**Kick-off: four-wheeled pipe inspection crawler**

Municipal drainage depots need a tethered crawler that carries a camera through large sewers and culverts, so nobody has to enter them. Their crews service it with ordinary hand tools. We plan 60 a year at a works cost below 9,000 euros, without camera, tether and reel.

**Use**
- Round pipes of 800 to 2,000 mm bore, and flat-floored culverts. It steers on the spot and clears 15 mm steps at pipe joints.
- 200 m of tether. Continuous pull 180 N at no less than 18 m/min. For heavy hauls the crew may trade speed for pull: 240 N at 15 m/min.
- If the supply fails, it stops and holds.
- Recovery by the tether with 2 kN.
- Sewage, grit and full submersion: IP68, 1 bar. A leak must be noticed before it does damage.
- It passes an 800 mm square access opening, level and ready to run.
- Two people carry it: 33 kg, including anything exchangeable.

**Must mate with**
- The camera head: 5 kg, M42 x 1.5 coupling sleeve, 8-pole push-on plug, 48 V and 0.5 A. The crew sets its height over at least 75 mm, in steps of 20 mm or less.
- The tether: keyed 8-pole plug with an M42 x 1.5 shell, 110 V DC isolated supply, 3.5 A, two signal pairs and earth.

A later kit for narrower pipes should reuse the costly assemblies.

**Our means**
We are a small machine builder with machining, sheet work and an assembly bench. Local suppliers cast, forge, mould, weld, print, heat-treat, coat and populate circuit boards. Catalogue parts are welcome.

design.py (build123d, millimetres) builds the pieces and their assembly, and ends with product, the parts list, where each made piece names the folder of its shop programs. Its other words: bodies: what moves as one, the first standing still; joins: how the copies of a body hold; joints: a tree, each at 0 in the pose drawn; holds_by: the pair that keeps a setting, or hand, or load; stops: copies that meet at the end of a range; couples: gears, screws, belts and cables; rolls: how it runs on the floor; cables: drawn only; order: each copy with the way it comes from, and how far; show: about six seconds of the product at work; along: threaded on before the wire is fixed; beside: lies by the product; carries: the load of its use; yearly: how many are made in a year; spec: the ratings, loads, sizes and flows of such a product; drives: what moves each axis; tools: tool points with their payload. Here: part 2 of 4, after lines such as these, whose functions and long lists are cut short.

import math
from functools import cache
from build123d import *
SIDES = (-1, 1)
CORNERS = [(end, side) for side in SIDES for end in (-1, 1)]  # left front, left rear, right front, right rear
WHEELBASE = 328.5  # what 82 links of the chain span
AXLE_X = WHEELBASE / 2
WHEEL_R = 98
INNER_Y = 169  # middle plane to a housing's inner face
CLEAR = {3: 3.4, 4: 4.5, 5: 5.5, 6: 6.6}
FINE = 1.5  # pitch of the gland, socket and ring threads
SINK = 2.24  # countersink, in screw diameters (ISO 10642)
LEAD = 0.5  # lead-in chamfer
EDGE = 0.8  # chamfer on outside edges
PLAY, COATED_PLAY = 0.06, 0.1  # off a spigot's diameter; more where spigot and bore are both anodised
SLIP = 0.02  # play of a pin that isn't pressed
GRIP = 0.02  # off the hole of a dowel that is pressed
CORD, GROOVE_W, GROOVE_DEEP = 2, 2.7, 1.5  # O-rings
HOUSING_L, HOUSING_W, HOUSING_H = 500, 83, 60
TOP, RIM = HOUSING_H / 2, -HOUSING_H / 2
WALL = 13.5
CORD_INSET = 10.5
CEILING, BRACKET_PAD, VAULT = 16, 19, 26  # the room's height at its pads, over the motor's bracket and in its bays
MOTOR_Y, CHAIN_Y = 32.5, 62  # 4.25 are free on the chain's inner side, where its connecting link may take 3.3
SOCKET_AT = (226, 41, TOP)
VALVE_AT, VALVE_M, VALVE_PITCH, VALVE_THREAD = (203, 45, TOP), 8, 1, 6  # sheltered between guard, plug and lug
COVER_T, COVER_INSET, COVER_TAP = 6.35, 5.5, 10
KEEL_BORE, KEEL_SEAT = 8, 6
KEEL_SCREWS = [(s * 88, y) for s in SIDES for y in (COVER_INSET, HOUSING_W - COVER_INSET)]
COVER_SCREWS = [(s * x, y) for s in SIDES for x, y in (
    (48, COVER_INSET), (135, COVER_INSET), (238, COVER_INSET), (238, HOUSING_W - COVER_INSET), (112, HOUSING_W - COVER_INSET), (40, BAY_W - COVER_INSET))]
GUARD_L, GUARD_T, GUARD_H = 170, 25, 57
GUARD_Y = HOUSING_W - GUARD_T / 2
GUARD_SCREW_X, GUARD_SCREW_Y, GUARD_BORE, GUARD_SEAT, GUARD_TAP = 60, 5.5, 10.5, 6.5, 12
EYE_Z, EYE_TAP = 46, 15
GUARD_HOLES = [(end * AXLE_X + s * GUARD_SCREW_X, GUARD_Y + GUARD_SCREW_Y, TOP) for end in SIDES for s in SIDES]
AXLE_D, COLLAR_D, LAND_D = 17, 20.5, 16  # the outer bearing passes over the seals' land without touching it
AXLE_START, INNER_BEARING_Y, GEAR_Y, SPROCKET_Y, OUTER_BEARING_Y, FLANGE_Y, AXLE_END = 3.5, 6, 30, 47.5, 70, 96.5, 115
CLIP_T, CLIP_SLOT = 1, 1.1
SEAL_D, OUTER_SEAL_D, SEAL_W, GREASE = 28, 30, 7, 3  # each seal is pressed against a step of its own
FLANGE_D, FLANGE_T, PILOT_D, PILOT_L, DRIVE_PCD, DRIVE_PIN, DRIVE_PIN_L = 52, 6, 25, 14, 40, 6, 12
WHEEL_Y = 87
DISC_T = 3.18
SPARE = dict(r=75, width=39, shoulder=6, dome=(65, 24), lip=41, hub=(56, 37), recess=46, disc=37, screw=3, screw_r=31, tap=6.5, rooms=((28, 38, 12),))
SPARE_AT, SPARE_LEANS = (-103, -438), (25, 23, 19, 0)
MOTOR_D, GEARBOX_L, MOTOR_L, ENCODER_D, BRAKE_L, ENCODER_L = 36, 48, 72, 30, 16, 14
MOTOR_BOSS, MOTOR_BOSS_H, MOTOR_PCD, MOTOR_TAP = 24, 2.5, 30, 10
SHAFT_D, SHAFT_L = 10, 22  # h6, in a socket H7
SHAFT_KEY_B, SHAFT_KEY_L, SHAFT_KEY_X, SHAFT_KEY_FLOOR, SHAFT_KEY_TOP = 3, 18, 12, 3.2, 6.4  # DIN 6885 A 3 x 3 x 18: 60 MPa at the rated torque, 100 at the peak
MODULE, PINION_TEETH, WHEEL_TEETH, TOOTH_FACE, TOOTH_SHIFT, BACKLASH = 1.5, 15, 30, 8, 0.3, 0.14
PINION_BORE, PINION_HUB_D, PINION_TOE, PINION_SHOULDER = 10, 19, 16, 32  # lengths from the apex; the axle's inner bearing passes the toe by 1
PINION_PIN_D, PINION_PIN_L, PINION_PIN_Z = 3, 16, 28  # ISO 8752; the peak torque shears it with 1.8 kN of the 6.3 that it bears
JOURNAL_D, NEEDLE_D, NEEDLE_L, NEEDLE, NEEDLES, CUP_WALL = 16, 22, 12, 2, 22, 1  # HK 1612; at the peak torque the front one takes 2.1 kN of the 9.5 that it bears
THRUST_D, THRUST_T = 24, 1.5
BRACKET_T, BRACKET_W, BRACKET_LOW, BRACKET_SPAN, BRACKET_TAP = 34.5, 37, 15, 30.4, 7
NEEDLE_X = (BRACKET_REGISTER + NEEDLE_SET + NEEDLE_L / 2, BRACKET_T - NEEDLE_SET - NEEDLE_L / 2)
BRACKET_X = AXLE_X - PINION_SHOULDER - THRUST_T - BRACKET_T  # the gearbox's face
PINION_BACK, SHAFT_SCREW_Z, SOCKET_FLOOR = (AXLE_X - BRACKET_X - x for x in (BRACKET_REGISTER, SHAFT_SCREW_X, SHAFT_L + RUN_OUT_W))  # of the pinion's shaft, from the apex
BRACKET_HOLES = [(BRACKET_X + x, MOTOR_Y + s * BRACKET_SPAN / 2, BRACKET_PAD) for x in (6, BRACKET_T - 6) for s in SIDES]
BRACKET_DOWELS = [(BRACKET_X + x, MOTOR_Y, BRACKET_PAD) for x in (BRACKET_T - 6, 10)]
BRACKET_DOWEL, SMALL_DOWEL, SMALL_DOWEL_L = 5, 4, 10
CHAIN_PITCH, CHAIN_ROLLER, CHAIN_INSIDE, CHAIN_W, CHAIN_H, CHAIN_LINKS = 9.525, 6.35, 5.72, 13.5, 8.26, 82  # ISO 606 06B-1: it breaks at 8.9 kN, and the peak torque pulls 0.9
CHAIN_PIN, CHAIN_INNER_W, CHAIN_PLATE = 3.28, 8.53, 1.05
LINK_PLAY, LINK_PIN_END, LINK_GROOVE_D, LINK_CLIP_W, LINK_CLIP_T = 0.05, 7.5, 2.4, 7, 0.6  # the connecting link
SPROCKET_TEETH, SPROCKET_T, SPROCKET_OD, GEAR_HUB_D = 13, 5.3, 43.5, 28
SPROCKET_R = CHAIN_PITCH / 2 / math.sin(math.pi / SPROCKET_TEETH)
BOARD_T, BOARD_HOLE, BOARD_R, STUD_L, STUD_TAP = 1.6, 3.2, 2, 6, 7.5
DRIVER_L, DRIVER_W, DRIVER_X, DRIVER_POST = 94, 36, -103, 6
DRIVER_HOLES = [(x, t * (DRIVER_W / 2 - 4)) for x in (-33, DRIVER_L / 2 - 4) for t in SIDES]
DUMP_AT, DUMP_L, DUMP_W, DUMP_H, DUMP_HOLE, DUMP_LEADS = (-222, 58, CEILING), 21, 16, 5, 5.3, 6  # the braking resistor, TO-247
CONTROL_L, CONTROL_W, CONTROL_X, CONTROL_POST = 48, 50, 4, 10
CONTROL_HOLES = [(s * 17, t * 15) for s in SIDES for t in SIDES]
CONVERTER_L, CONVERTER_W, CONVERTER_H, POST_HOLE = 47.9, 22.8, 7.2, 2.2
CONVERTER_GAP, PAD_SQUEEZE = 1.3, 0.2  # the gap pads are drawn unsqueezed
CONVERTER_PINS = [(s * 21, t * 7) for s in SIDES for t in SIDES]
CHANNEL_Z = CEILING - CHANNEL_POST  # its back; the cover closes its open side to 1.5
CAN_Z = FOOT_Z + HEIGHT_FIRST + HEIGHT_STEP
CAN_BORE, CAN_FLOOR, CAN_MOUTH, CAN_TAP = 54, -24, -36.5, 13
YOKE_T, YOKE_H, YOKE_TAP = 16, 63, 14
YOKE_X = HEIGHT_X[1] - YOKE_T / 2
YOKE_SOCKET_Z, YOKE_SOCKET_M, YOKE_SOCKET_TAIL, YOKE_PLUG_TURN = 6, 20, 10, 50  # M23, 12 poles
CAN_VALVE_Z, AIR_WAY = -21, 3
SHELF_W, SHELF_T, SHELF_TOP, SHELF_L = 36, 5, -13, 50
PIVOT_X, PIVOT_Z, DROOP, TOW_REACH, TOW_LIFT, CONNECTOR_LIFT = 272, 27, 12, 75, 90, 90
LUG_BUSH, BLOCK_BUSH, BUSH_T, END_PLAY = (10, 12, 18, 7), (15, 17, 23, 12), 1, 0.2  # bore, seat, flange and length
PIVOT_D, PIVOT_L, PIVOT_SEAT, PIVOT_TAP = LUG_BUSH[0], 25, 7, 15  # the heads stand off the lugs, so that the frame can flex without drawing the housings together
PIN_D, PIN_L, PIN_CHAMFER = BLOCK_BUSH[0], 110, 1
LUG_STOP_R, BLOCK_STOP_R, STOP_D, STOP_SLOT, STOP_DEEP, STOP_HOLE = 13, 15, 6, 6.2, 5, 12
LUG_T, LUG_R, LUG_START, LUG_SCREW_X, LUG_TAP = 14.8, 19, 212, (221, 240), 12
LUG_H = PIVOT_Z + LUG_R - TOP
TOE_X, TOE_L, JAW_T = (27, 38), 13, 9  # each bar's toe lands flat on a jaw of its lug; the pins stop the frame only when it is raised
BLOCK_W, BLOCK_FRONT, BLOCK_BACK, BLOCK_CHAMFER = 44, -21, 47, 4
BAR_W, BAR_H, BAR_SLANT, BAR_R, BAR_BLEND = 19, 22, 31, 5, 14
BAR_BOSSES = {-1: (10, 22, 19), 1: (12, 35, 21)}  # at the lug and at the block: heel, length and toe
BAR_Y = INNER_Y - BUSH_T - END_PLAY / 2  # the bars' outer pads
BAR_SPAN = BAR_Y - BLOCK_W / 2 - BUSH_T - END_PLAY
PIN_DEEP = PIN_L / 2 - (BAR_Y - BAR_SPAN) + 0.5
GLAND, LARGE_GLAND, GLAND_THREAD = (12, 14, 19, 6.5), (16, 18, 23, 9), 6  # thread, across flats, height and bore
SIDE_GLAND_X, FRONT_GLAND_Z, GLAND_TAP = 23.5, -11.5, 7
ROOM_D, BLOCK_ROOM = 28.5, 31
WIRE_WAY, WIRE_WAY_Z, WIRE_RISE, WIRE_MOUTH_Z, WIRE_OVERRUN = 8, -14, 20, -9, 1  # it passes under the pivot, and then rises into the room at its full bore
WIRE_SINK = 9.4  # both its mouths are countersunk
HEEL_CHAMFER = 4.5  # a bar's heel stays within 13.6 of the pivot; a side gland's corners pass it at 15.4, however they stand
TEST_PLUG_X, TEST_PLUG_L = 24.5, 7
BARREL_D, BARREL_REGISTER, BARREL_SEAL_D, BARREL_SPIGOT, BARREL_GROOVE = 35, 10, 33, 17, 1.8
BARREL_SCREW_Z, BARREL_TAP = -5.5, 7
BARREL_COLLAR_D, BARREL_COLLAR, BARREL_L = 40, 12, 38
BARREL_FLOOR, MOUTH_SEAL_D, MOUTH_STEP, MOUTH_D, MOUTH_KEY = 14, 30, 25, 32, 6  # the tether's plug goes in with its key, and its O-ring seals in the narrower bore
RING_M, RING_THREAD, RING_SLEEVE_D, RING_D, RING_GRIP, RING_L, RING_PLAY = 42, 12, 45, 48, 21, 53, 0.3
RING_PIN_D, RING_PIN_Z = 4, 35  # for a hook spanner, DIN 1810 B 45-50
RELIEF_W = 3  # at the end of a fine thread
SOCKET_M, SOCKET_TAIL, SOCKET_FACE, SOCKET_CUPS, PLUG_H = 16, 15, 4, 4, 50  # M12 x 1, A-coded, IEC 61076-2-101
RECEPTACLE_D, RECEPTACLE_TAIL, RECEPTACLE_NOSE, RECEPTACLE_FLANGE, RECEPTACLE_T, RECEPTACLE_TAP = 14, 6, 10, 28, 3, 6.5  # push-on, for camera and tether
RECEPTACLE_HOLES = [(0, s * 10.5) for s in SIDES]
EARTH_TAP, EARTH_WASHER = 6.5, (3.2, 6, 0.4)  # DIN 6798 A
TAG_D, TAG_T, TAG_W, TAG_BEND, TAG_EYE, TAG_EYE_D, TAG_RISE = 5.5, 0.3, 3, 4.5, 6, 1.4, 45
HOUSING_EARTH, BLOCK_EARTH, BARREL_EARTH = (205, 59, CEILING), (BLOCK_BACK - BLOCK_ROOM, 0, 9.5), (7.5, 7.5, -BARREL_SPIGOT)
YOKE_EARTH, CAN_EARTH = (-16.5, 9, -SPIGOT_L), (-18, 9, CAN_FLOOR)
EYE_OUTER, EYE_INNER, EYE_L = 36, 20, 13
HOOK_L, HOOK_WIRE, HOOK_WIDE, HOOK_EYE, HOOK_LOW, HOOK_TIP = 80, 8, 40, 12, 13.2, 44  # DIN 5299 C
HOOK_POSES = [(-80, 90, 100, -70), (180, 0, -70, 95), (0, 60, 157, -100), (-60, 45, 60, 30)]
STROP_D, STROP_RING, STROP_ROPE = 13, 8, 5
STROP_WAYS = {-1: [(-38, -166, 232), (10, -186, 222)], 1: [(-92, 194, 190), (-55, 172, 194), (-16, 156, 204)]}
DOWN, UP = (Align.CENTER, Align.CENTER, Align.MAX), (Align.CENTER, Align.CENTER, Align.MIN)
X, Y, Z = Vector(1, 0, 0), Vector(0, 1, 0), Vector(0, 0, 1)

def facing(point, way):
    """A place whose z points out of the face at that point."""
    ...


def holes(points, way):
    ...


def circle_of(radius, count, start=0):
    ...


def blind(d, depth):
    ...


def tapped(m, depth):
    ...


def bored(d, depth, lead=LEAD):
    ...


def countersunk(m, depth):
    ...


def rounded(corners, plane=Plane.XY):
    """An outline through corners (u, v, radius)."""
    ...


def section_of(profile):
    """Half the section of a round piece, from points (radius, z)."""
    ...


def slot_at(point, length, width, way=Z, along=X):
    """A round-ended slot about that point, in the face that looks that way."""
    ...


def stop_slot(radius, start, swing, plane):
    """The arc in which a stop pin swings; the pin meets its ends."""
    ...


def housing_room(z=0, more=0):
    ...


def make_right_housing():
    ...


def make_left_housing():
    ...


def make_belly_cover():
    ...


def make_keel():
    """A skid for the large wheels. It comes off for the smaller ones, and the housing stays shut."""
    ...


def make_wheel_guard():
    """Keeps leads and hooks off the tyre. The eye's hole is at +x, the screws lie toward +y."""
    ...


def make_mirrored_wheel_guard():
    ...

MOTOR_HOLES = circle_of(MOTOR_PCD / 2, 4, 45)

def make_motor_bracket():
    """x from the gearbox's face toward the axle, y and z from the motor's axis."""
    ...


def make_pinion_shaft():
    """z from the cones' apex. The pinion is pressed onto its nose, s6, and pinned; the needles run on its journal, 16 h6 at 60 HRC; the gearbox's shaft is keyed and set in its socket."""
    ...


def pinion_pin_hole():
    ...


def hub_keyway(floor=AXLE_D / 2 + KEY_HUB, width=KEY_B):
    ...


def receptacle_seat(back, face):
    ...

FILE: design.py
# ---------------------------------------------------------------- tow frame and connector

def lug_outline():
    back, top = HOUSING_L / 2 - PIVOT_X, TOP - PIVOT_Z
    start, droop = LUG_START - PIVOT_X, math.radians(DROOP)

    def jaw(x):
        """The underside of the bar at rest."""
        return -x * math.tan(droop) - BAR_H / 2 / math.cos(droop)
    tip = TOE_X[1] - 2
    return rounded([(start, top, 1), (back + 4.5, top, 4.2), (back + 4.5, -LUG_R + 6, 2), (0, jaw(tip) - JAW_T, 12), (tip, jaw(tip) - JAW_T, 2), (tip, jaw(tip), 0.5),
                    (LUG_R, jaw(LUG_R), 4.2), (LUG_R, LUG_R, LUG_R - 1), (start, LUG_R, 3)])


def lug_slot():
    return stop_slot(LUG_STOP_R, -2 * DROOP, 2 * DROOP + TOW_LIFT, Plane.XY)


def make_tow_lug():
    """Flat about the pivot: y is up."""
    with BuildPart() as lug:
        extrude(lug_outline(), LUG_T, dir=Z)
        extrude(lug_slot(), LUG_T, dir=Z, mode=Mode.SUBTRACT)
        for z, way in ((LUG_T, Z), (0, -Z)):
            with holes([(0, 0, z)], way):
                bored(LUG_BUSH[1], LUG_T, 0.3)
        with holes([(x - PIVOT_X, LUG_R, LUG_T / 2) for x in LUG_SCREW_X], Y):
            blind(CLEAR[6], LUG_H)
    return lug.part


def bar_outline():
    """A slanted bar with a boss at each end, square to the pivots."""
    x, y = TOW_REACH / 2, BAR_SPAN / 2
    slant, half = math.tan(math.radians(BAR_SLANT)), BAR_W / 2 / math.cos(math.radians(BAR_SLANT))
    corners = []
    for end, (heel, length, toe) in BAR_BOSSES.items():
        blend = y - length - BAR_BLEND
        boss = [(x - toe, (x - toe + half) / slant, BAR_R), (x - toe, y, 1), (x + heel, y, 1), (x + heel, y - length, BAR_R), (half + slant * blend, blend, BAR_R)]
        if end < 0:
            root, tip = (x - u for u in TOE_X)
            boss[1:2] = [(tip, y - 8, 3), (tip, y + TOE_L, 1), (root, y + TOE_L, 1), (root, y, 4.2)]
        corners += [(end * u, -end * v, radius) for u, v, radius in boss]
    return rounded(corners, Plane.XY.offset(-BAR_H / 2))


BAR_PIVOT, BAR_SOCKET = Vector(-TOW_REACH / 2, BAR_SPAN / 2), Vector(TOW_REACH / 2, -BAR_SPAN / 2)
BAR_STOPS = [(BAR_PIVOT + X * LUG_STOP_R, Y), (BAR_SOCKET - X * BLOCK_STOP_R, -Y)]
BAR_SET_SCREW = BAR_SOCKET + Vector(0, PIN_DEEP / 2, BAR_H / 2)
BAR_HEEL_X = BAR_SOCKET.X + BAR_BOSSES[1][0]


def make_tow_bar():
    with BuildPart() as bar:
        extrude(bar_outline(), BAR_H, dir=Z)
        with BuildSketch(Plane.XZ):  # the side gland swings round the heel
            Polygon((BAR_HEEL_X, BAR_H / 2 - HEEL_CHAMFER), (BAR_HEEL_X, BAR_H / 2), (BAR_HEEL_X - HEEL_CHAMFER, BAR_H / 2), align=None)
            mirror(about=Plane.XZ)
        extrude(amount=BAR_SPAN, both=True, mode=Mode.SUBTRACT)
        with holes([BAR_PIVOT], Y):
            bored(PIVOT_D + SLIP, PIVOT_SEAT, 0.3)
            tapped(8, PIVOT_SEAT + PIVOT_TAP)
        with holes([BAR_SOCKET], -Y):
            bored(PIN_D, PIN_DEEP, 0.3)
        with holes([BAR_SET_SCREW], Z):
            blind(4, BAR_H / 2)
        for point, way in BAR_STOPS:
            with holes([point], way):
                bored(STOP_D - GRIP, STOP_HOLE, 0.3)
    return bar.part


def make_cross_pin():
    """Hardened and tempered to a yield strength of at least 705 MPa, then ground."""
    with BuildPart() as pin:
        Cylinder((PIN_D - SLIP) / 2, PIN_L, align=UP)
        chamfer(pin.edges().filter_by(GeomType.CIRCLE), PIN_CHAMFER)
    return pin.part


def block_outline(x=0):
    a, b = BLOCK_W / 2, BLOCK_W / 2 - BLOCK_CHAMFER
    return rounded([(u, v, 2) for u, v in ((a, b), (b, a), (-b, a), (-a, b), (-a, -b), (-b, -a), (b, -a), (a, -b))], Plane.YZ.offset(x))


def block_slot(side):
    return stop_slot(BLOCK_STOP_R, 180 - CONNECTOR_LIFT, CONNECTOR_LIFT, Plane.XZ.offset(-side * BLOCK_W / 2))


BARREL_SCREW_WAYS = circle_of(1, 4)
WIRE_SLANT = X.rotate(Axis.Y, -WIRE_RISE)
WIRE_ENTRY, WIRE_MOUTH = Vector(BLOCK_FRONT + GLAND_TAP + 2 * FINE, 0, WIRE_WAY_Z), Vector(BLOCK_BACK - BLOCK_ROOM, 0, WIRE_MOUTH_Z)
WIRE_KNEE = WIRE_MOUTH - WIRE_SLANT * (WIRE_MOUTH_Z - WIRE_WAY_Z) / WIRE_SLANT.Z
WIRE_HOLES = [(point, way, (point - WIRE_KNEE).length + WIRE_OVERRUN) for point, way in ((WIRE_ENTRY, -X), (WIRE_MOUTH + WIRE_SLANT * 2, WIRE_SLANT))]


def make_connector_block():
    """The splices are tested for leaks, and then set in a gel that can be picked out, through the plug underneath."""
    with BuildPart() as block:
        extrude(block_outline(BLOCK_FRONT), BLOCK_BACK - BLOCK_FRONT, dir=X)
        chamfer(block.faces().sort_by(Axis.X)[0].edges(), EDGE)
        with holes([(BLOCK_BACK, 0, 0)], X):  # the barrel's register and seal, and the room in which the cores are spliced
            bored(BARREL_D, BARREL_REGISTER)
            blind(BARREL_SEAL_D, BARREL_SPIGOT)
            blind(ROOM_D, BLOCK_ROOM)
        with holes([(BLOCK_BACK - BARREL_REGISTER, 0, 0)], X):
            bored(BARREL_SEAL_D, 1, 0.8)
        for u, v in BARREL_SCREW_WAYS:
            with holes([(BLOCK_BACK + BARREL_SCREW_Z, u * BLOCK_W / 2, v * BLOCK_W / 2)], (0, u, v)):
                countersunk(4, (BLOCK_W - BARREL_D) / 2 + 1)
        with holes([(BLOCK_FRONT, 0, FRONT_GLAND_Z)], -X):
            blind(LARGE_GLAND[0], GLAND_TAP)
            blind(LARGE_GLAND[0] - FINE, GLAND_TAP + 2 * FINE)
        for point, way, depth in WIRE_HOLES:
            with holes([point], way):
                blind(WIRE_WAY, depth)
        with Locations(facing(WIRE_ENTRY, -X), facing(WIRE_MOUTH, X)):
            Cone(0, WIRE_SINK / 2, WIRE_SINK / 2, align=DOWN, mode=Mode.SUBTRACT)
        with holes([BLOCK_EARTH], X):
            tapped(3, EARTH_TAP)
        with holes([(TEST_PLUG_X, 0, -BLOCK_W / 2)], -Z):
            blind(VALVE_M, BLOCK_W / 2 - 10)
        for side in SIDES:
            with holes([(0, side * BLOCK_W / 2, 0)], side * Y):
                bored(BLOCK_BUSH[1], BLOCK_W / 2, 0.3)
            with holes([(SIDE_GLAND_X, side * BLOCK_W / 2, 0)], side * Y):
                blind(GLAND[0], BLOCK_W / 2 - 10)
            extrude(block_slot(side), STOP_DEEP, dir=-side * Y, mode=Mode.SUBTRACT)
    return block.part


def barrel_profile():
    seal, root, r, collar = (BARREL_SEAL_D - PLAY) / 2, BARREL_SEAL_D / 2 - GROOVE_DEEP, (BARREL_D - PLAY) / 2, BARREL_COLLAR_D / 2
    end, groove, step, mouth, bore = -BARREL_SPIGOT, BARREL_GROOVE - BARREL_SPIGOT, 0.3 - BARREL_REGISTER, MOUTH_D / 2, MOUTH_SEAL_D / 2
    return [(seal - LEAD, end), (seal, end + LEAD), (seal, groove), (root, groove), (root, groove + GROOVE_W), (seal, groove + GROOVE_W), (seal, step), (r - LEAD, step),
            (r, step + LEAD), (r, BARREL_COLLAR), (collar, BARREL_COLLAR), (collar, BARREL_L - LEAD), (collar - LEAD, BARREL_L), (mouth + LEAD, BARREL_L), (mouth, BARREL_L - LEAD),
            (mouth, MOUTH_STEP), (bore, MOUTH_STEP - 2), (bore, BARREL_FLOOR), *receptacle_seat(end, BARREL_FLOOR)[::-1]]


def barrel_keyway():
    return slot_at((0, BARREL_COLLAR_D / 2, BARREL_L), 2 * (BARREL_L - MOUTH_STEP), MOUTH_KEY, Y, Z)


def make_connector_barrel():
    with BuildPart() as barrel:
        revolve(section_of(barrel_profile()), Axis.Z)
        extrude(barrel_keyway(), (BARREL_COLLAR_D - MOUTH_SEAL_D) / 2, dir=-Y, mode=Mode.SUBTRACT)
        with holes([(x, y, BARREL_FLOOR) for x, y in RECEPTACLE_HOLES], Z):
            tapped(3, RECEPTACLE_TAP)
        with holes([BARREL_EARTH], -Z):
            tapped(3, EARTH_TAP)
        for u, v in BARREL_SCREW_WAYS:
            with holes([(u * BARREL_D / 2, v * BARREL_D / 2, BARREL_SCREW_Z)], (u, v, 0)):
                tapped(4, BARREL_TAP)
    return barrel.part


RING_BORE, RING_PIN_WAYS = RING_M - 1.083 * FINE, circle_of(1, 4, 45)


def ring_profile():
    lip, sleeve, r, thread, bore = (BARREL_D + RING_PLAY) / 2, RING_SLEEVE_D / 2, RING_D / 2, RING_M / 2, RING_BORE / 2
    grip, relief = RING_L - RING_GRIP, RING_L - RING_THREAD
    return [(lip + LEAD, RING_PLAY), (sleeve - LEAD, RING_PLAY), (sleeve, RING_PLAY + LEAD), (sleeve, grip), (r - LEAD, grip), (r, grip + LEAD), (r, RING_L - 1.5), (r - 1.5, RING_L),
            (thread, RING_L), (thread, relief), (thread + 0.2, relief), (thread + 0.2, relief - RELIEF_W), (bore, relief - RELIEF_W), (bore, BARREL_COLLAR), (lip, BARREL_COLLAR),
            (lip, RING_PLAY + LEAD)]


def make_locking_ring():
    """A union nut, captive behind the barrel's collar, with a knurled grip. It draws in the M42 x 1.5 shell of the tether's plug, so that the contacts carry no pull."""
    with BuildPart() as ring:
        revolve(section_of(ring_profile()), Axis.Z)
        for u, v in RING_PIN_WAYS:
            with holes([(u * RING_D / 2, v * RING_D / 2, RING_PIN_Z)], (u, v, 0)):
                blind(RING_PIN_D, (RING_D - RING_BORE) / 2 + 1)
    return ring.part


# ---------------------------------------------------------------- boards

def bare_board(length, width, mounts, posts=()):
    with BuildPart() as board:
        with BuildSketch():
            RectangleRounded(length, width, BOARD_R)
            with Locations(*mounts):
                Circle(BOARD_HOLE / 2, mode=Mode.SUBTRACT)
            for post in posts:
                with Locations(post):
                    Circle(POST_HOLE / 2, mode=Mode.SUBTRACT)
        extrude(amount=BOARD_T)
    return board.part


def make_driver_board():
    return bare_board(DRIVER_L, DRIVER_W, DRIVER_HOLES)


def make_control_board():
    return bare_board(CONTROL_L, CONTROL_W, CONTROL_HOLES, CONVERTER_PINS)


# ---------------------------------------------------------------- bought parts

KEY_SIZE = {3: 2, 4: 2.5, 5: 3, 6: 4}
CAP_HEAD = {3: (5.5, 2.5), 4: (7, 3), 6: (10, 5)}


def hexagon(across, z=0):
    with BuildSketch(Plane.XY.offset(z)) as shape:
        RegularPolygon(across / 2, 6, major_radius=False)
    return shape.sketch


@cache
def make_screw(standard, m, length):
    r = m / 2
    if standard == "ISO4762":
        head, key = CAP_HEAD[m]
        top, profile = m, [(r, 0), (head / 2, 0), (head / 2, 0.9 * m), (head / 2 - 0.1 * m, m)]
    elif standard == "ISO7380":
        head, key = {3: 5.7, 4: 7.6, 6: 10.5}[m], KEY_SIZE[m]
        top, profile = 0.55 * m, [(r, 0), (head / 2, 0), (head / 2, 0.08 * m), (0.45 * head, 0.22 * m), (0.35 * head, 0.41 * m), (0.2 * head, 0.55 * m)]
    elif standard == "ISO4026":
        top, key, profile = 0, m / 2, [(r, 0)]
    else:
        top, key, profile = 0, KEY_SIZE[m], [(r, r - SINK * r), (SINK * r, 0)]
    with BuildPart() as screw:
        revolve(section_of([(0, -length), (0.8 * r, -length), (r, 0.2 * r - length), *profile, (0, top)]), Axis.Z)
        extrude(hexagon(key, top), 0.4 * m, dir=-Z, mode=Mode.SUBTRACT)
    return screw.part


@cache
def make_dowel(d, length):
    with BuildPart() as dowel:
        Cylinder(d / 2, length, align=UP)
        chamfer(dowel.edges().filter_by(GeomType.CIRCLE), d / 10)
    return dowel.part


def make_plain_ring(bore, d, length):
    with BuildPart() as ring:
        Cylinder(d / 2, length, align=UP)
        Hole(bore / 2)
    return ring.part


def make_o_ring(bore):
    with BuildPart() as ring:
        Torus((bore + CORD) / 2, CORD / 2)
    return ring.part


def make_cover_cord():
    with BuildPart() as cord:
        path = housing_room(0, WALL - CORD_INSET).wire()
        with BuildSketch(Plane(path @ 0, z_dir=path % 0)):
            Circle(CORD / 2)
        sweep(path=path)
    return cord.part


def make_inner_ring(bore, outside, width):
    with BuildPart() as ring:
        Cylinder(bore / 2 + 0.16 * (outside - bore), width, align=UP)
        Hole(bore / 2)
    return ring.part


def make_outer_ring(bore, outside, width):
    a, b, r = bore / 2 + 0.16 * (outside - bore) + 0.2, outside / 2 - 0.16 * (outside - bore), outside / 2
    with BuildPart() as ring:
        revolve(section_of([(a, 0.3), (b, 0.3), (b, 0), (r, 0), (r, width), (b, width), (b, width - 0.3), (a, width - 0.3)]), Axis.Z)
    return ring.part


def make_needle_cup():
    with BuildPart() as cup:
        Cylinder(NEEDLE_D / 2, NEEDLE_L)
        fillet(cup.edges().filter_by(GeomType.CIRCLE), 0.8 * CUP_WALL)
        Cylinder(NEEDLE_D / 2 - CUP_WALL, NEEDLE_L - 2 * CUP_WALL, mode=Mode.SUBTRACT)
        Cylinder(JOURNAL_D / 2 + 0.2 * NEEDLE, NEEDLE_L, mode=Mode.SUBTRACT)
    return cup.part


def make_needles():
    middle, room = (JOURNAL_D + NEEDLE) / 2, NEEDLE_L - 2 * CUP_WALL
    with BuildPart() as needles:
        Cylinder(middle + 0.25 * NEEDLE, room - 0.2)  # the cage
        Cylinder(middle - 0.2 * NEEDLE, room, mode=Mode.SUBTRACT)
        with PolarLocations(middle, NEEDLES):
            Cylinder(NEEDLE / 2 - 0.01, room - 1.4)
    return needles.part


def make_lip_seal(d):
    """The spring side faces +z."""
    r, h, w = LAND_D / 2, (d - LAND_D) / 2, SEAL_W
    ring = [(0.93, 0), (1, 0.1), (1, 0.9), (0.93, 1), (0.76, 1), (0.72, 0.95), (0.72, 0.28)]
    lip = [(0.3, 0.28), (0.25, 0.42), (0.3, 0.56), (0.3, 0.76), (0.36, 0.8), (0.36, 0.88), (0.3, 0.95), (0.23, 0.95), (0, 0.72), (0.205, 0.28), (0.22, 0)]
    with BuildPart() as seal:
        revolve(section_of([(r + a * h, b * w) for a, b in ring] + [(r + a * w, b * w) for a, b in lip]), Axis.Z)
    return seal.part


def make_circlip(groove, lug, back):
    inner, gap, wide, hole = groove / 2, 3.3, 3.4, 1.7
    across = (gap + wide) / 2
    with BuildPart() as clip:
        with BuildSketch():
            with Locations((0, 0.2 * back)):
                Circle(inner + 0.8 * back)
            with Locations((-across, -0.6 * inner), (across, -0.6 * inner)):
                Rectangle(wide, inner + lug, align=(Align.CENTER, Align.MAX))
            Circle(inner + lug, mode=Mode.INTERSECT)
            Circle(inner, mode=Mode.SUBTRACT)
            Rectangle(gap, inner + 2 * lug, align=(Align.CENTER, Align.MAX), mode=Mode.SUBTRACT)
            down = math.sqrt((inner + lug - hole) ** 2 - across**2)
            with Locations((-across, -down), (across, -down)):
                Circle(hole / 2, mode=Mode.SUBTRACT)
        extrude(amount=CLIP_T)
    return clip.part


def make_key(width, length):
    with BuildPart() as key:
        with BuildSketch():
            SlotOverall(length, width)
        extrude(amount=width)
        chamfer(key.edges().filter_by(Plane.XY), 0.25)
    return key.part


def make_spring_pin():
    """Drawn as driven in."""
    r, wall = PINION_PIN_D / 2, 0.6
    with BuildPart() as pin:
        Cylinder(r, PINION_PIN_L)
        chamfer(pin.edges().filter_by(GeomType.CIRCLE), wall / 2)
        Hole(r - wall)
        with Locations((r, 0, 0)):
            Box(2 * r, 0.36, PINION_PIN_L, mode=Mode.SUBTRACT)
    return pin.part


def make_toothed_washer():
    """Drawn pressed flat."""
    bore, d, thickness = EARTH_WASHER
    with BuildPart() as washer:
        Cylinder(d / 2, thickness, align=UP)
        Hole(bore / 2)
        with PolarLocations(d / 2, 9):
            Box(1.4, 0.5, thickness, align=UP, mode=Mode.SUBTRACT)
    return washer.part


TAG_TAIL = Pos(TAG_BEND, 0, TAG_T / 2) * Rot(0, -TAG_RISE, 0)


def make_solder_tag():
    """The wire is hooked through its eye."""
    with BuildPart() as tag:
        Cylinder(TAG_D / 2, TAG_T, align=UP)
        Box(TAG_BEND, TAG_W, TAG_T, align=(Align.MIN, Align.CENTER, Align.MIN))
        Hole(BOARD_HOLE / 2)
        with Locations(TAG_TAIL):
            Cylinder(TAG_T / 2, TAG_W, rotation=(90, 0, 0))
            Box(TAG_EYE, TAG_W, TAG_T, align=(Align.MIN, Align.CENTER, Align.CENTER))
            with Locations((TAG_EYE, 0)):
                Cylinder(TAG_W / 2, TAG_T)
                Cylinder(TAG_EYE_D / 2, 2 * TAG_T, mode=Mode.SUBTRACT)
    return tag.part


def make_gearbox():
    with BuildPart() as box:
        Cylinder(MOTOR_D / 2, GEARBOX_L, align=DOWN)
        chamfer(box.edges().filter_by(GeomType.CIRCLE), 0.4)
        Cylinder(MOTOR_BOSS / 2, MOTOR_BOSS_H, align=UP)
        with holes([(x, y, 0) for x, y in MOTOR_HOLES], Z):
            blind(3, MOTOR_TAP)
        with holes([(0, 0, MOTOR_BOSS_H)], Z):
            blind(SHAFT_D + 0.1, MOTOR_BOSS_H + 12)
    return box.part


MOTOR_BACK = -GEARBOX_L - MOTOR_L - BRAKE_L - ENCODER_L
MOTOR_OUTLETS = [(s * 7, -9, MOTOR_BACK - 1) for s in SIDES]


def make_motor():
    with BuildPart() as motor:
        with Locations((0, 0, -GEARBOX_L)):
            Cylinder(MOTOR_D / 2 - 0.5, MOTOR_L, align=DOWN)
        fillet(motor.edges().group_by(Axis.Z)[0], 1)
        with Locations((0, 0, MOTOR_BACK)):
            Cylinder(ENCODER_D / 2, BRAKE_L + ENCODER_L, align=UP)
        with Locations(*MOTOR_OUTLETS):  # grommets of the lead for motor and brake, and of the encoder's
            Cylinder(2.5, 1, align=UP)
    return motor.part


def make_motor_shaft():
    with BuildPart() as shaft:
        with Locations((0, 0, SHAFT_L)):
            Cylinder((SHAFT_D - SLIP) / 2, SHAFT_L + 12, align=DOWN)
        chamfer(shaft.faces().sort_by(Axis.Z)[-1].edges(), 0.4)
        extrude(slot_at((SHAFT_KEY_FLOOR, 0, SHAFT_KEY_X), SHAFT_KEY_L, SHAFT_KEY_B, X, Z), SHAFT_KEY_B, dir=X, mode=Mode.SUBTRACT)
    return shaft.part


def bevel_gear(teeth, mate, shift, front, back, first_gap):
    """Straight teeth about z with the cones' apex at the origin; front and back finish the blank's section."""
    cone, length, pressure = math.atan2(teeth, mate), MODULE * math.hypot(teeth, mate) / 2, math.radians(20)
    tip, root, small = MODULE * (1 + shift), MODULE * (shift - 1.25), 1 - TOOTH_FACE / length

    def at(height, size=1):
        return size * (length * math.sin(cone) + height * math.cos(cone)), size * (length * math.cos(cone) - height * math.sin(cone))

    pitch_r = length * math.tan(cone)  # of the spur gear on the back cone
    base_r = pitch_r * math.cos(pressure)

    def flank(r):
        slope = math.acos(min(base_r / r, 1))
        half = (MODULE * (math.pi / 2 - 2 * shift * math.tan(pressure)) + BACKLASH) / (2 * pitch_r) + math.tan(slope) - slope - math.tan(pressure) + pressure
        return r * math.sin(half), r * math.cos(half) - pitch_r

    low, high = max(base_r, pitch_r + root + 0.3), pitch_r + tip + 0.4
    side = [flank(r) for r in (pitch_r + root, low, (low + high) / 2, high)]
    with BuildPart() as gap:
        for size in (small - 0.05, 1.05):
            r, z = at(0, size)
            right, left = [[(way * u * size, v * size) for u, v in side] for way in (1, -1)]
            with BuildSketch(Plane((r, 0, z), x_dir=Y, z_dir=(-math.sin(cone), 0, -math.cos(cone)))):
                with BuildLine():
                    Polyline(left[1], left[0], right[0], right[1])
                    ThreePointArc(*right[1:])
                    Line(right[3], left[3])
                    ThreePointArc(*left[:0:-1])
                make_face()
        loft(ruled=True)
    with BuildPart() as gear:
        heel, toe = at(root - 0.4), at(root - 0.5, small)
        revolve(section_of([*front(toe[1]), toe, at(tip, small), at(tip), heel, *back(heel[1])]), Axis.Z)
        with PolarLocations(0, teeth, first_gap):
            add(gap.part, mode=Mode.SUBTRACT)
    return gear.part


def make_bevel_pinion():
    bore, hub = PINION_BORE / 2, PINION_HUB_D / 2
    with BuildPart() as pinion:
        add(bevel_gear(PINION_TEETH, WHEEL_TEETH, TOOTH_SHIFT, lambda z: [(bore, z)],
                       lambda z: [(hub, z), (hub, PINION_SHOULDER), (bore + LEAD, PINION_SHOULDER), (bore, PINION_SHOULDER - LEAD)], 180 / PINION_TEETH))
        split(bisect_by=Plane.XY.offset(PINION_TOE))
        pinion_pin_hole()
    return pinion.part


def make_bevel_wheel():
    bore, hub, near, far = AXLE_D / 2, GEAR_HUB_D / 2, GEAR_Y - MOTOR_Y, SPROCKET_Y - MOTOR_Y
    with BuildPart() as wheel:
        add(bevel_gear(WHEEL_TEETH, PINION_TEETH, -TOOTH_SHIFT, lambda z: [(bore, near + 0.3), (bore + 0.3, near), (hub - 1, near), (hub - 1, z)],
                       lambda z: [(hub + 5, far), (bore, far)], 0))
        hub_keyway()
    return wheel.part


def make_sprocket():
    """The teeth are centred on z = 0, the hub points to -z, a gap to +x."""
    seat, tips, t = 0.505 * CHAIN_ROLLER + 0.05, SPROCKET_OD / 2, SPROCKET_T / 2
    with BuildPart() as sprocket:
        revolve(section_of([(AXLE_D / 2, SPROCKET_Y - CHAIN_Y), (GEAR_HUB_D / 2, SPROCKET_Y - CHAIN_Y), (GEAR_HUB_D / 2, -t), (tips - 4, -t), (tips, 1 - t),
                            (tips, t - 1), (tips - 4, t), (AXLE_D / 2, t)]), Axis.Z)
        with BuildSketch(mode=Mode.PRIVATE) as gap:
            with BuildLine():
                u, v = SPROCKET_R - seat * math.cos(math.radians(65)), seat * math.sin(math.radians(65))
                ThreePointArc((u, v), (SPROCKET_R - seat, 0), (u, -v))
                Polyline((u, -v), (u + 4.2, -v - 2), (u + 4.2, v + 2), (u, v))
            make_face()
        with BuildSketch(Plane.XY.offset(-t)):
            with PolarLocations(0, SPROCKET_TEETH):
                add(gap.sketch)
        extrude(amount=SPROCKET_T, mode=Mode.SUBTRACT)
        hub_keyway()
    return sprocket.part


CHAIN_WRAP = [Vector(AXLE_X, 0) + Vector(SPROCKET_R, 0).rotate(Axis.Z, 360 * k / SPROCKET_TEETH) for k in range(-(SPROCKET_TEETH // 4), SPROCKET_TEETH // 4 + 1)]
CHAIN_RUN = [CHAIN_WRAP[-1] - X * CHAIN_PITCH * (k + 1) for k in range(CHAIN_LINKS // 2 - len(CHAIN_WRAP))]
LINK_AT = CHAIN_RUN[len(CHAIN_RUN) // 2 + 3] + X * CHAIN_PITCH / 2  # beside the bay, from which its pins are pushed in
LINK_PINS = [(s * CHAIN_PITCH / 2, 0) for s in SIDES]
LINK_INSIDE = CHAIN_INNER_W / 2 + LINK_PLAY
LINK_CLIP_Z = -LINK_INSIDE - CHAIN_PLATE - LINK_PLAY - LINK_CLIP_T


def make_chain():
    """Greased, laid open round two sprockets at x = -AXLE_X and AXLE_X, and closed by the connecting link; each row of plates is one band"""
    with BuildPart() as chain:
        with BuildSketch(Plane.XY.offset(-CHAIN_W / 2)):
            SlotCenterToCenter(WHEELBASE, 2 * SPROCKET_R + CHAIN_H)
            SlotCenterToCenter(WHEELBASE, 2 * SPROCKET_R - CHAIN_H, mode=Mode.SUBTRACT)
        extrude(amount=CHAIN_W)
        Box(2 * WHEELBASE, WHEELBASE, CHAIN_INSIDE, mode=Mode.SUBTRACT)
        with Locations(*CHAIN_RUN, *CHAIN_WRAP, *[-p for p in CHAIN_RUN + CHAIN_WRAP]):
            Cylinder(CHAIN_ROLLER / 2, CHAIN_INSIDE)
        with Locations(LINK_AT):
            with Locations(*[(0, 0, s * (CHAIN_INNER_W + CHAIN_W) / 2) for s in SIDES]):
                Box(2 * CHAIN_PITCH + 1, 2 * CHAIN_H, CHAIN_W, mode=Mode.SUBTRACT)
            with Locations(*LINK_PINS):
                Hole((CHAIN_PIN + LINK_PLAY) / 2)
    return chain.part


def link_outline(z, width=CHAIN_H):
    return slot_at((0, 0, z), CHAIN_PITCH + width, width)


def make_connecting_link():
    r, root, top = CHAIN_PIN / 2, LINK_GROOVE_D / 2, LINK_CLIP_Z + LINK_CLIP_T
    pin = revolve(section_of([(0, -LINK_PIN_END), (r - 0.4, -LINK_PIN_END), (r, 0.4 - LINK_PIN_END), (r, LINK_CLIP_Z), (root, LINK_CLIP_Z), (root, top), (r, top),
                              (r, CHAIN_W / 2), (0, CHAIN_W / 2)]), Axis.Z)
    with BuildPart() as link:
        extrude(link_outline(LINK_INSIDE), CHAIN_PLATE)
        with Locations(*LINK_PINS):
            add(pin)
    return link.part


def make_link_plate():
    with BuildPart() as plate:
        extrude(link_outline(-LINK_INSIDE), CHAIN_PLATE, dir=-Z)
        with Locations(*LINK_PINS):
            Hole((CHAIN_PIN + LINK_PLAY) / 2)
    return plate.part

def make_link_clip():
    """Its legs spring into the pins' grooves."""
    with BuildPart() as clip:
        extrude(link_outline(LINK_CLIP_Z, LINK_CLIP_W), LINK_CLIP_T)
        with Locations(*LINK_PINS):
            Hole(LINK_GROOVE_D / 2)
        with Locations(LINK_PINS[0]):
            Box(2 * CHAIN_PITCH, LINK_GROOVE_D - 0.6, 2 * CHAIN_W, align=(Align.MIN, Align.CENTER, Align.CENTER), mode=Mode.SUBTRACT)
    return clip.part


def make_standoff(length):
    with BuildPart() as post:
        extrude(hexagon(5.5), length)
        Cylinder(1.5, STUD_L, align=DOWN)
        with holes([(0, 0, length)], Z):
            blind(3, min(length - 1.5, 6))
    return post.part


def make_thermal_pad(length, width, gap):
    with BuildPart() as pad:
        Box(length, width, gap + PAD_SQUEEZE, align=UP)
    return pad.part


def make_converter():
    with BuildPart() as converter:
        Box(CONVERTER_L, CONVERTER_W, CONVERTER_H, align=UP)
        fillet(converter.edges().filter_by(Axis.Z), 1)
        with Locations(*CONVERTER_PINS):
            Cylinder(1, CONTROL_POST - CONVERTER_GAP + BOARD_T + 1, align=UP)
    return converter.part


def make_dump_resistor():
    """Its leads point to +x."""
    with BuildPart() as resistor:
        with Locations((DUMP_L / 2 - DUMP_HOLE, 0)):
            Box(DUMP_L, DUMP_W, DUMP_H, align=UP)
        Hole(3.6 / 2)
        with Locations(*[(DUMP_L - DUMP_HOLE, s * 5, DUMP_H / 2) for s in SIDES]):
            Box(DUMP_LEADS, 1.5, 0.8, align=(Align.MIN, Align.CENTER, Align.CENTER))
    return resistor.part


def make_test_plug():
    with BuildPart() as plug:
        Cylinder(VALVE_M / 2, TEST_PLUG_L, align=DOWN)
        extrude(hexagon(4), 4, dir=-Z, mode=Mode.SUBTRACT)
    return plug.part


def make_fill_valve():
    with BuildPart() as valve:
        extrude(hexagon(11), 4)
        revolve(section_of([(0, -VALVE_THREAD), (VALVE_M / 2, -VALVE_THREAD), (VALVE_M / 2, 8), (5, 8), (5, 17), (4, 18), (0, 18)]), Axis.Z)
    return valve.part


PLUG_M, PLUG_REACH, PLUG_CORE = 12, 8, 8.4


def make_socket_shell():
    with BuildPart() as shell:
        with Locations((0, 0, -SOCKET_TAIL)):
            Cylinder(SOCKET_M / 2, SOCKET_TAIL, align=UP)
        extrude(hexagon(18), SOCKET_FACE)
        Hole(PLUG_M / 2)
    return shell.part


def contacts(poles, radius):
    return PolarLocations(radius, poles, 180 / poles)


def make_socket_insert():
    """Four poles in a ring, and the earth's in the middle."""
    poles = [(0, 0), *circle_of(2.75, 4, 45)]
    with BuildPart() as insert:
        with Locations((0, 0, -SOCKET_TAIL)):
            Cylinder(PLUG_M / 2, SOCKET_TAIL + SOCKET_FACE - PLUG_REACH - 1, align=UP)
            Cylinder(PLUG_CORE / 2, SOCKET_TAIL + SOCKET_FACE - LEAD, align=UP)
            with Locations(*poles):  # solder cups
                Cylinder(0.7, SOCKET_CUPS, align=DOWN)
        with Locations((0, 0, SOCKET_FACE)):
            with Locations(*poles):
                blind(1, PLUG_REACH)
            with Locations((0, PLUG_CORE / 2)):  # keyway of the coding
                Box(0.9, 0.7, PLUG_REACH, align=DOWN, mode=Mode.SUBTRACT)
    return insert.part


RECEPTACLE_BORE, RECEPTACLE_POLES = 12, 8


def make_receptacle_shell():
    """Its tail seals in the bore with an O-ring of its own."""
    with BuildPart() as shell:
        Cylinder((RECEPTACLE_D - PLAY) / 2, RECEPTACLE_TAIL, align=DOWN)
        Cylinder(RECEPTACLE_FLANGE / 2, RECEPTACLE_T, align=UP)
        Cylinder(RECEPTACLE_D / 2, RECEPTACLE_T + RECEPTACLE_NOSE, align=UP)
        Hole(RECEPTACLE_BORE / 2)
        with Locations((0, RECEPTACLE_BORE / 2, RECEPTACLE_T + RECEPTACLE_NOSE)):  # keyway
            Box(2, 3, RECEPTACLE_NOSE / 2, align=DOWN, mode=Mode.SUBTRACT)
        with holes([(x, y, RECEPTACLE_T) for x, y in RECEPTACLE_HOLES], Z):
            countersunk(3, RECEPTACLE_T)
    return shell.part


def make_insert(bore, tail, face, poles, pins):
    """Whatever is live ends in shrouded sockets; what it feeds has pins."""
    with BuildPart() as insert:
        with Locations((0, 0, -tail)):
            Cylinder(bore / 2, tail + face - (PLUG_REACH if pins else 0), align=UP)
            with contacts(poles, bore / 3):
                Cylinder(0.7, SOCKET_CUPS, align=DOWN)
        with Locations((0, 0, face)):
            with contacts(poles, bore / 3):
                Cylinder(0.5, PLUG_REACH, align=DOWN, mode=Mode.ADD if pins else Mode.SUBTRACT)
    return insert.part


YOKE_PLUG_M, YOKE_SOCKET_BORE, YOKE_SOCKET_L, YOKE_PLUG_Z, YOKE_PLUG_LEG = 23, 17, 16, 34, 45


def make_yoke_shell():
    with BuildPart() as shell:
        Cylinder(YOKE_SOCKET_M / 2, YOKE_SOCKET_TAIL, align=DOWN)
        extrude(hexagon(26), SOCKET_FACE)
        Cylinder(YOKE_PLUG_M / 2, YOKE_SOCKET_L, align=UP)
        Hole(YOKE_SOCKET_BORE / 2)
    return shell.part


def make_yoke_plug_ring():
    with BuildPart() as ring:
        r, top = YOKE_PLUG_M / 2, YOKE_SOCKET_L
        revolve(section_of([(r, top - PLUG_REACH), (r + 2, top - PLUG_REACH), (r + 2, top + 5), (r - 2, top + 5), (r - 2, top + 2), (r, top + 2)]), Axis.Z)
    return ring.part


def make_yoke_plug_body():
    """Angled: its cable leaves toward -y."""
    with BuildPart() as body:
        r, top = YOKE_PLUG_M / 2, YOKE_SOCKET_L
        revolve(section_of([(0, top), (r - 1, top), (r - 1, top + 2), (r - 2, top + 2), (r - 2, top + 5), (r - 0.5, top + 5), (r - 0.5, YOKE_PLUG_Z + 9), (r - 2.5, YOKE_PLUG_Z + 11),
                            (0, YOKE_PLUG_Z + 11)]), Axis.Z)
        with holes([(0, 0, YOKE_PLUG_Z)], -Y):
            Cone(9.5, 6, YOKE_PLUG_LEG, align=UP)
        with holes([(0, -YOKE_PLUG_LEG, YOKE_PLUG_Z)], -Y):
            blind(LARGE_GLAND[3], 10)
    return body.part


def make_plug_ring():
    with BuildPart() as ring:
        revolve(section_of([(5, -PLUG_REACH), (PLUG_M / 2, -PLUG_REACH), (PLUG_M / 2, 0), (7.3, 0), (7.3, 12), (5, 12)]), Axis.Z)
    return ring.part


def make_plug_body():
    with BuildPart() as body:
        revolve(section_of([(PLUG_CORE / 2 + 0.1, -PLUG_REACH), (5, -PLUG_REACH), (5, 12), (7.3, 12), (7.3, 24), (4.5, PLUG_H), (3.1, PLUG_H), (3.1, PLUG_H - 10),
                            (0, PLUG_H - 10), (0, 0), (PLUG_CORE / 2 + 0.1, 0)]), Axis.Z)
    return body.part


def make_gland(m, across, height, bore):
    with BuildPart() as gland:
        r, nut = m / 2, across / 2 - 0.3
        revolve(section_of([(0, -GLAND_THREAD), (r - 0.7, -GLAND_THREAD), (r, 0.7 - GLAND_THREAD), (r, 6), (nut, 6), (nut, height - 4), (nut - 0.7, height - 1.5), (nut - 2.2, height),
                            (0, height)]), Axis.Z)
        extrude(hexagon(across), 4.6)
        extrude(hexagon(across, 5.6), 6.5)
        Hole(bore / 2)
    return gland.part


def make_bush(bore, d, flange, length):
    with BuildPart() as bush:
        r, inner, low = d / 2, bore / 2 + 0.02, BUSH_T - length
        revolve(section_of([(inner, low), (r - LEAD, low), (r, low + 0.8), (r, 0), (flange / 2, 0), (flange / 2, BUSH_T), (inner, BUSH_T)]), Axis.Z)
    return bush.part


def make_shoulder_screw():
    with BuildPart() as screw:
        revolve(section_of([(0, -13), (3.25, -13), (4, -12.25), (4, -2.8), (3.1, -2.8), (3.1, 0), (PIVOT_D / 2, 0), (PIVOT_D / 2, PIVOT_L), (8, PIVOT_L), (8, PIVOT_L + 6.4),
                            (7.4, PIVOT_L + 7), (0, PIVOT_L + 7)]), Axis.Z)
        extrude(hexagon(5, PIVOT_L + 7), 4.2, dir=-Z, mode=Mode.SUBTRACT)
    return screw.part


EYE_WIRE = (EYE_OUTER - EYE_INNER) / 2


def make_eye_bolt():
    with BuildPart() as bolt:
        revolve(section_of([(0, -EYE_L), (2.4, -EYE_L), (3, 0.6 - EYE_L), (3, 0), (10, 0), (10, 2.7), (2.2, 6), (0, 6)]), Axis.Z)
        with Locations(Location((0, 0, EYE_OUTER / 2 + 0.1), (90, 0, 0))):
            Torus((EYE_OUTER - EYE_WIRE) / 2, EYE_WIRE / 2)
    return bolt.part


HOOK_SMALL, HOOK_BIG = (HOOK_EYE + HOOK_WIRE) / 2, (HOOK_WIDE - HOOK_WIRE) / 2  # radii of its two ends, to the wire's middle
HOOK_HIGH = HOOK_L - 1.5 * HOOK_WIRE - HOOK_BIG


def make_snap_hook():
    turn = 180 + 2 * math.degrees(math.atan2(HOOK_BIG - HOOK_SMALL, HOOK_HIGH - HOOK_EYE / 2))
    with BuildPart() as hook:
        with BuildLine(Plane.XZ):
            Line((HOOK_SMALL, HOOK_TIP), (HOOK_SMALL, HOOK_HIGH))
            top = CenterArc((HOOK_SMALL - HOOK_BIG, HOOK_HIGH), HOOK_BIG, 0, turn)
            end = CenterArc((0, HOOK_EYE / 2), HOOK_SMALL, turn, 360 - turn)
            Line(top @ 1, end @ 0)
            Line(end @ 1, (HOOK_SMALL, HOOK_LOW))
        with BuildSketch(Plane((HOOK_SMALL, 0, HOOK_LOW))):
            Circle(HOOK_WIRE / 2)
        sweep()
    return hook.part


def make_hook_gate():
    """Shut; its rivet and spring are left out"""
    with BuildPart() as gate:
        with Locations((HOOK_SMALL, 0, HOOK_LOW)):
            Cylinder(HOOK_WIRE / 2, HOOK_TIP - HOOK_LOW, align=UP)
        chamfer(gate.edges().filter_by(GeomType.CIRCLE), 1)
    return gate.part


def eye_place(corner):
    (end, side), turn = CORNERS[corner], HOOK_POSES[corner][0]
    return Plane(beside(side, end * (AXLE_X - GUARD_L / 2), GUARD_Y, TOP + EYE_Z), x_dir=Z, z_dir=-end * X).location * Rot(0, 0, turn)


def hook_place(corner):
    """The hook's wide end lies against the inside of the eye."""
    _, seat, swing, _ = HOOK_POSES[corner]
    in_eye = Pos(0, 0, EYE_OUTER / 2 + 0.1) * Rot(0, seat, 0) * Pos(0, 0, (EYE_INNER - HOOK_WIRE) / 2 - 0.1) * Rot(0, swing - seat, 0)
    return eye_place(corner) * in_eye * Rot(0, 0, 90) * Rot(180, 0, 0) * Pos(HOOK_BIG - HOOK_SMALL, 0, -HOOK_HIGH - HOOK_BIG)


def strop_end(corner):
    """The middle of the rope eye in the hook's narrow end; z points along the strop."""
    return hook_place(corner) * Pos(0, 0, HOOK_EYE / 2) * Rot(0, 180 + HOOK_POSES[corner][3], 0) * Pos(0, 0, (HOOK_EYE - STROP_ROPE) / 2 + STROP_RING - 0.1)


def make_strop(side):
    front, rear = (CORNERS.index((end, side)) for end in (-1, 1))
    here = strop_end(front).inverse()
    ends = [Plane(here * strop_end(corner)) for corner in (front, rear)]
    with BuildPart() as strop:
        with BuildLine() as way:
            Spline(ends[0].from_local_coords((0, 0, STROP_RING - 1)), *[(here * Pos(p)).position for p in STROP_WAYS[side]], ends[1].from_local_coords((0, 0, STROP_RING - 1)),
                   tangents=(ends[0].z_dir, -ends[1].z_dir))
        with BuildSketch(ends[0].offset(STROP_RING - 1)):
            Circle(STROP_D / 2)
        sweep(path=way.line)
        with Locations(*[end.location * Rot(0, 90, 0) for end in ends]):
            Torus(STROP_RING, STROP_ROPE / 2)
    return strop.part


# ---------------------------------------------------------------- places

def beside(side, x, y, z):
    """A point of that side's housing."""
    return Vector(x, side * (INNER_Y + y), WHEEL_R + z)


def on_axle(y, corners=CORNERS):
    """On each axle, z outward and x toward the nearer end."""
    return [Pos(beside(side, end * AXLE_X, y, 0)) * Rot(-90 * side, 0, 180 if end < 0 else 0) for end, side in corners]


def on_housings(points, way, lift=0):
    """At the same points of both housings; a way along y is outward."""
    return [facing(beside(side, *p) + Vector(way.X, side * way.Y, way.Z) * lift, (way.X, side * way.Y, way.Z)) for side in SIDES for p in points]


def on_motor(x):
    """On each motor's axis, z to the rear and x outward."""
    return [Plane(beside(side, x, MOTOR_Y, 0), x_dir=side * Y, z_dir=X).location for side in SIDES]


def on_bridge(points, z, way):
    return [facing((x, side * y, z), way) for side in SIDES for x, y in points]


def spare_places():
    """The spare wheels in a row, each leaning on the disc of the next."""
    x, y = SPARE_AT
    back, shoulder, disc, high = SPARE["r"] - SPARE["shoulder"], SPARE["shoulder"], SPARE["disc"], SPARE["width"] + DISC_T
    places = []
    for lean, before in zip(SPARE_LEANS, (None, *SPARE_LEANS)):
        sin, cos = math.sin(math.radians(lean)), math.cos(math.radians(lean))
        z = back * sin + shoulder * (1 - cos)
        if before:
            x += disc * cos + high * sin + (z - disc * sin + high * cos - places[-1].position.Z) / math.tan(math.radians(before))
        places.append(Pos(x, y, z) * Rot(0, -lean, 0))
    return places


FRONT, REAR = CORNERS[0::2], CORNERS[1::2]
TURNED = {-1: Rot(0, 0, 180), 1: Rot(0, 0, 0)}  # what is the same from both ends is turned round for the left side
CAN = Pos(0, 0, CAN_Z) * Plane.YZ.location
TOW = Pos(PIVOT_X, 0, WHEEL_R + PIVOT_Z) * Rot(0, DROOP, 0)
CONNECTOR = TOW * Pos(TOW_REACH, 0, 0)
BARREL = CONNECTOR * Pos(BLOCK_BACK, 0, 0) * Plane.YZ.location
SOCKETS = on_housings([SOCKET_AT], Z)
RECEPTACLES = [CAN * Pos(0, 0, CAN_MOUTH) * Rot(0, 180, 0), BARREL * Pos(0, 0, BARREL_FLOOR)]
YOKE_SOCKET = CAN * Pos(0, YOKE_SOCKET_Z, YOKE_X + YOKE_T)
YOKE_PLUG = YOKE_SOCKET * Rot(0, 0, YOKE_PLUG_TURN)
GLANDS = [*[CONNECTOR * facing((SIDE_GLAND_X, side * BLOCK_W / 2, 0), side * Y) for side in SIDES], CONNECTOR * facing((BLOCK_FRONT, 0, FRONT_GLAND_Z), -X)]
BARREL_SCREWS = [BARREL * facing((u * BLOCK_W / 2, v * BLOCK_W / 2, BARREL_SCREW_Z), (u, v, 0)) for u, v in BARREL_SCREW_WAYS]
MOTORS = [place * TURNED[side] for place, side in zip(on_motor(BRACKET_X), SIDES)]  # their leads leave low, and their keys lie to the right
DUMPS = [Pos(beside(side, *DUMP_AT)) * Rot(0, 0, -90 * side) * Rot(180, 0, 0) for side in SIDES]  # their leads point inward
CHANNELS = [Pos(beside(side, 0, MOTOR_Y, CHANNEL_Z)) * Rot(180, 0, 0) for side in SIDES]
DRIVERS = [Pos(beside(side, DRIVER_X, MOTOR_Y, CEILING - DRIVER_POST)) * Rot(180, 0, 0) for side in SIDES]
CONTROL = Pos(CONTROL_X, 0, CAN_Z + SHELF_TOP + CONTROL_POST)
EARTHS = [place * Plane(point, x_dir=tail, z_dir=way).location for place, point, way, tail in (  # left and right housing, yoke, can, barrel, block
    *[(Location(), beside(side, *HOUSING_EARTH), -Z, X) for side in SIDES], (CAN * Pos(0, 0, YOKE_X), YOKE_EARTH, -Z, X + Y), (CAN, CAN_EARTH, Z, X + Y),
    (BARREL, BARREL_EARTH, -Z, -X), (CONNECTOR, BLOCK_EARTH, X, -Y - Z))]
SCREWS = {  # the wheel screws have a polyamide patch; the others go in with medium thread locker, and so do the pivot screws and the eye bolts
    "Cover screw": ("ISO10642", 4, 14), "Keel screw": ("ISO4762", 4, 20), "Guard screw": ("ISO4762", 6, 60), "Lug screw": ("ISO4762", 6, 25), "Carrier screw": ("ISO4762", 3, 10),
    "Bracket screw": ("ISO4762", 3, 40), "Motor screw": ("ISO4762", 3, 40), "Shoe screw": ("ISO4762", 4, 45), "Board screw": ("ISO7380", 3, 5),
    "Foot screw": ("ISO4762", 6, 12), "Bridge screw": ("ISO10642", 6, 18), "Gusset bolt": ("ISO4762", 6, 30), "Cheek screw": ("ISO10642", 5, 20),
    "Yoke screw": ("ISO7380", 6, 20), "Spacer screw": ("ISO7380", 6, 40), "Can screw": ("ISO10642", 3, 10), "Wheel screw": ("ISO7380", 6, 30),
    "Disc screw": ("ISO7380", 4, 10), "Spare disc screw": ("ISO10642", 3, 8), "Set screw": ("ISO4026", 4, 4),
    "Barrel screw": ("ISO10642", 4, 10), "Receptacle screw": ("ISO10642", 3, 8), "Resistor screw": ("ISO4762", 3, 10),
    "Shaft set screw": ("ISO4026", 4, 5), "Channel screw": ("ISO7380", 3, 6), "Earth screw": ("ISO4762", 3, 6)}
DOWELS = {"Foot dowel": (6, 12), "Small dowel": (SMALL_DOWEL, SMALL_DOWEL_L), "Bracket dowel": (BRACKET_DOWEL, SMALL_DOWEL_L),
          "Drive pin": (DRIVE_PIN, DRIVE_PIN_L), "Stop pin": (STOP_D, 16)}


def at(places, piece):
    return [place * piece for place in places]


def within(outer, inner):
    return [a * b for a in outer for b in inner]


def screws(name, places):
    return at(places, make_screw(*SCREWS[name]))


def dowels(name, places):
    return at(places, make_dowel(*DOWELS[name]))


def ring_of(points, z):
    return [Pos(x, y, z) for x, y in points]


if __name__ == "__main__":
    guard, other_guard = make_wheel_guard(), make_mirrored_wheel_guard()
    guards = [Pos(beside(side, end * AXLE_X, GUARD_Y, TOP)) * TURNED[-end] for end, side in CORNERS]
    carriers, flanges, wheels, spares = on_axle(HOUSING_W), on_axle(FLANGE_Y), on_axle(WHEEL_Y), spare_places()
    bearings = [p for pair in zip(on_axle(INNER_BEARING_Y), on_axle(OUTER_BEARING_Y)) for p in pair]
    pinions, needle_bearings = within(on_motor(AXLE_X), [Rot(180, 0, 0)]), within(on_motor(BRACKET_X), [Pos(0, 0, x) for x in NEEDLE_X])
    pinion_shafts = [place * TURNED[side] for place, side in zip(pinions, SIDES)]
    chains = [place * TURNED[side] for place, side in zip(on_axle(CHAIN_Y, [(0, side) for side in SIDES]), SIDES)]
    links = within(chains, [Pos(LINK_AT)])
    receptacle = make_receptacle_shell()
    covers = [Pos(beside(side, 0, 0, RIM - COVER_T)) * TURNED[side] for side in SIDES]
    bars = [TOW * Rot(90 - 90 * side, 0, 0) * Pos(TOW_REACH / 2, BAR_Y - BAR_SPAN / 2, 0) for side in SIDES]
    hooks = [hook_place(corner) for corner in range(4)]
    assembly = Compound(children=[
        Pos(beside(-1, 0, 0, 0)) * make_left_housing(),  # Left housing-1
        Pos(beside(1, 0, 0, 0)) * make_right_housing(),  # Right housing-1
        *at(covers, make_belly_cover()),  # Belly cover
        *at(within(covers, [Pos(0, 0, COVER_T + GROOVE_DEEP - CORD / 2)]), make_cover_cord()),  # Cover cord
        *screws("Cover screw", on_housings([(x, y, RIM - COVER_T) for x, y in COVER_SCREWS], -Z)),  # Cover screw
        *at([*on_housings([VALVE_AT], Z), CAN * Pos(0, CAN_VALVE_Z, YOKE_X + YOKE_T)], make_fill_valve()),  # Fill valve
        *at(covers, make_keel()),  # Keel
        *screws("Keel screw", on_housings([(x, y, RIM - COVER_T - KEEL_SEAT) for x, y in KEEL_SCREWS], -Z)),  # Keel screw
        *at([guards[1], guards[2]], guard),  # Wheel guard
        *at([guards[0], guards[3]], other_guard),  # Mirrored wheel guard
        *screws("Guard screw", on_housings(GUARD_HOLES, Z, GUARD_H - GUARD_SEAT)),  # Guard screw
        *at([eye_place(corner) for corner in range(4)], make_eye_bolt()),  # Eye bolt
        *at(hooks, make_snap_hook()),  # Snap hook
        *at(hooks, make_hook_gate()),  # Hook gate
        strop_end(0) * make_strop(-1),  # Left strop-1
        strop_end(2) * make_strop(1),  # Right strop-1
        # drives
        *at([Pos(beside(side, BRACKET_X, MOTOR_Y, 0)) for side in SIDES], make_motor_bracket()),  # Motor bracket
        *screws("Bracket screw", on_housings(BRACKET_HOLES, -Z, BRACKET_PAD + BRACKET_LOW)),  # Bracket screw
        *dowels("Bracket dowel", on_housings(BRACKET_DOWELS, Z, -SMALL_DOWEL_L / 2)),  # Bracket dowel
        *at(on_motor(BRACKET_X), make_gearbox()),  # Gearbox
        *at(MOTORS, make_motor()),  # Motor
        *at(MOTORS, make_motor_shaft()),  # Motor shaft
        *at(within(MOTORS, [Pos(SHAFT_KEY_FLOOR, 0, SHAFT_KEY_X) * Rot(0, 90, 0)]), make_key(SHAFT_KEY_B, SHAFT_KEY_L)),  # Motor key
        *screws("Motor screw", within(on_motor(BRACKET_X), ring_of(MOTOR_HOLES, BRACKET_T))),  # Motor screw
        *at(needle_bearings, make_needle_cup()),  # Pinion bearing cup
        *at(needle_bearings, make_needles()),  # Pinion bearing needles
        *at(on_motor(BRACKET_X + BRACKET_T), make_plain_ring(JOURNAL_D + 0.1, THRUST_D, THRUST_T)),  # Thrust washer
        *at(pinions, make_bevel_pinion()),  # Bevel pinion
        *at(pinion_shafts, make_pinion_shaft()),  # Pinion shaft
        *at(within(pinion_shafts, [Pos(0, 0, PINION_PIN_Z) * Rot(90, 0, 0)]), make_spring_pin()),  # Pinion pin
        *screws("Shaft set screw", within(pinion_shafts, [facing((0, (SHAFT_D - SLIP) / 2 + SCREWS["Shaft set screw"][2], SHAFT_SCREW_Z), Y)])),  # Shaft set screw
        *at(on_axle(MOTOR_Y, REAR), make_bevel_wheel()),  # Bevel wheel
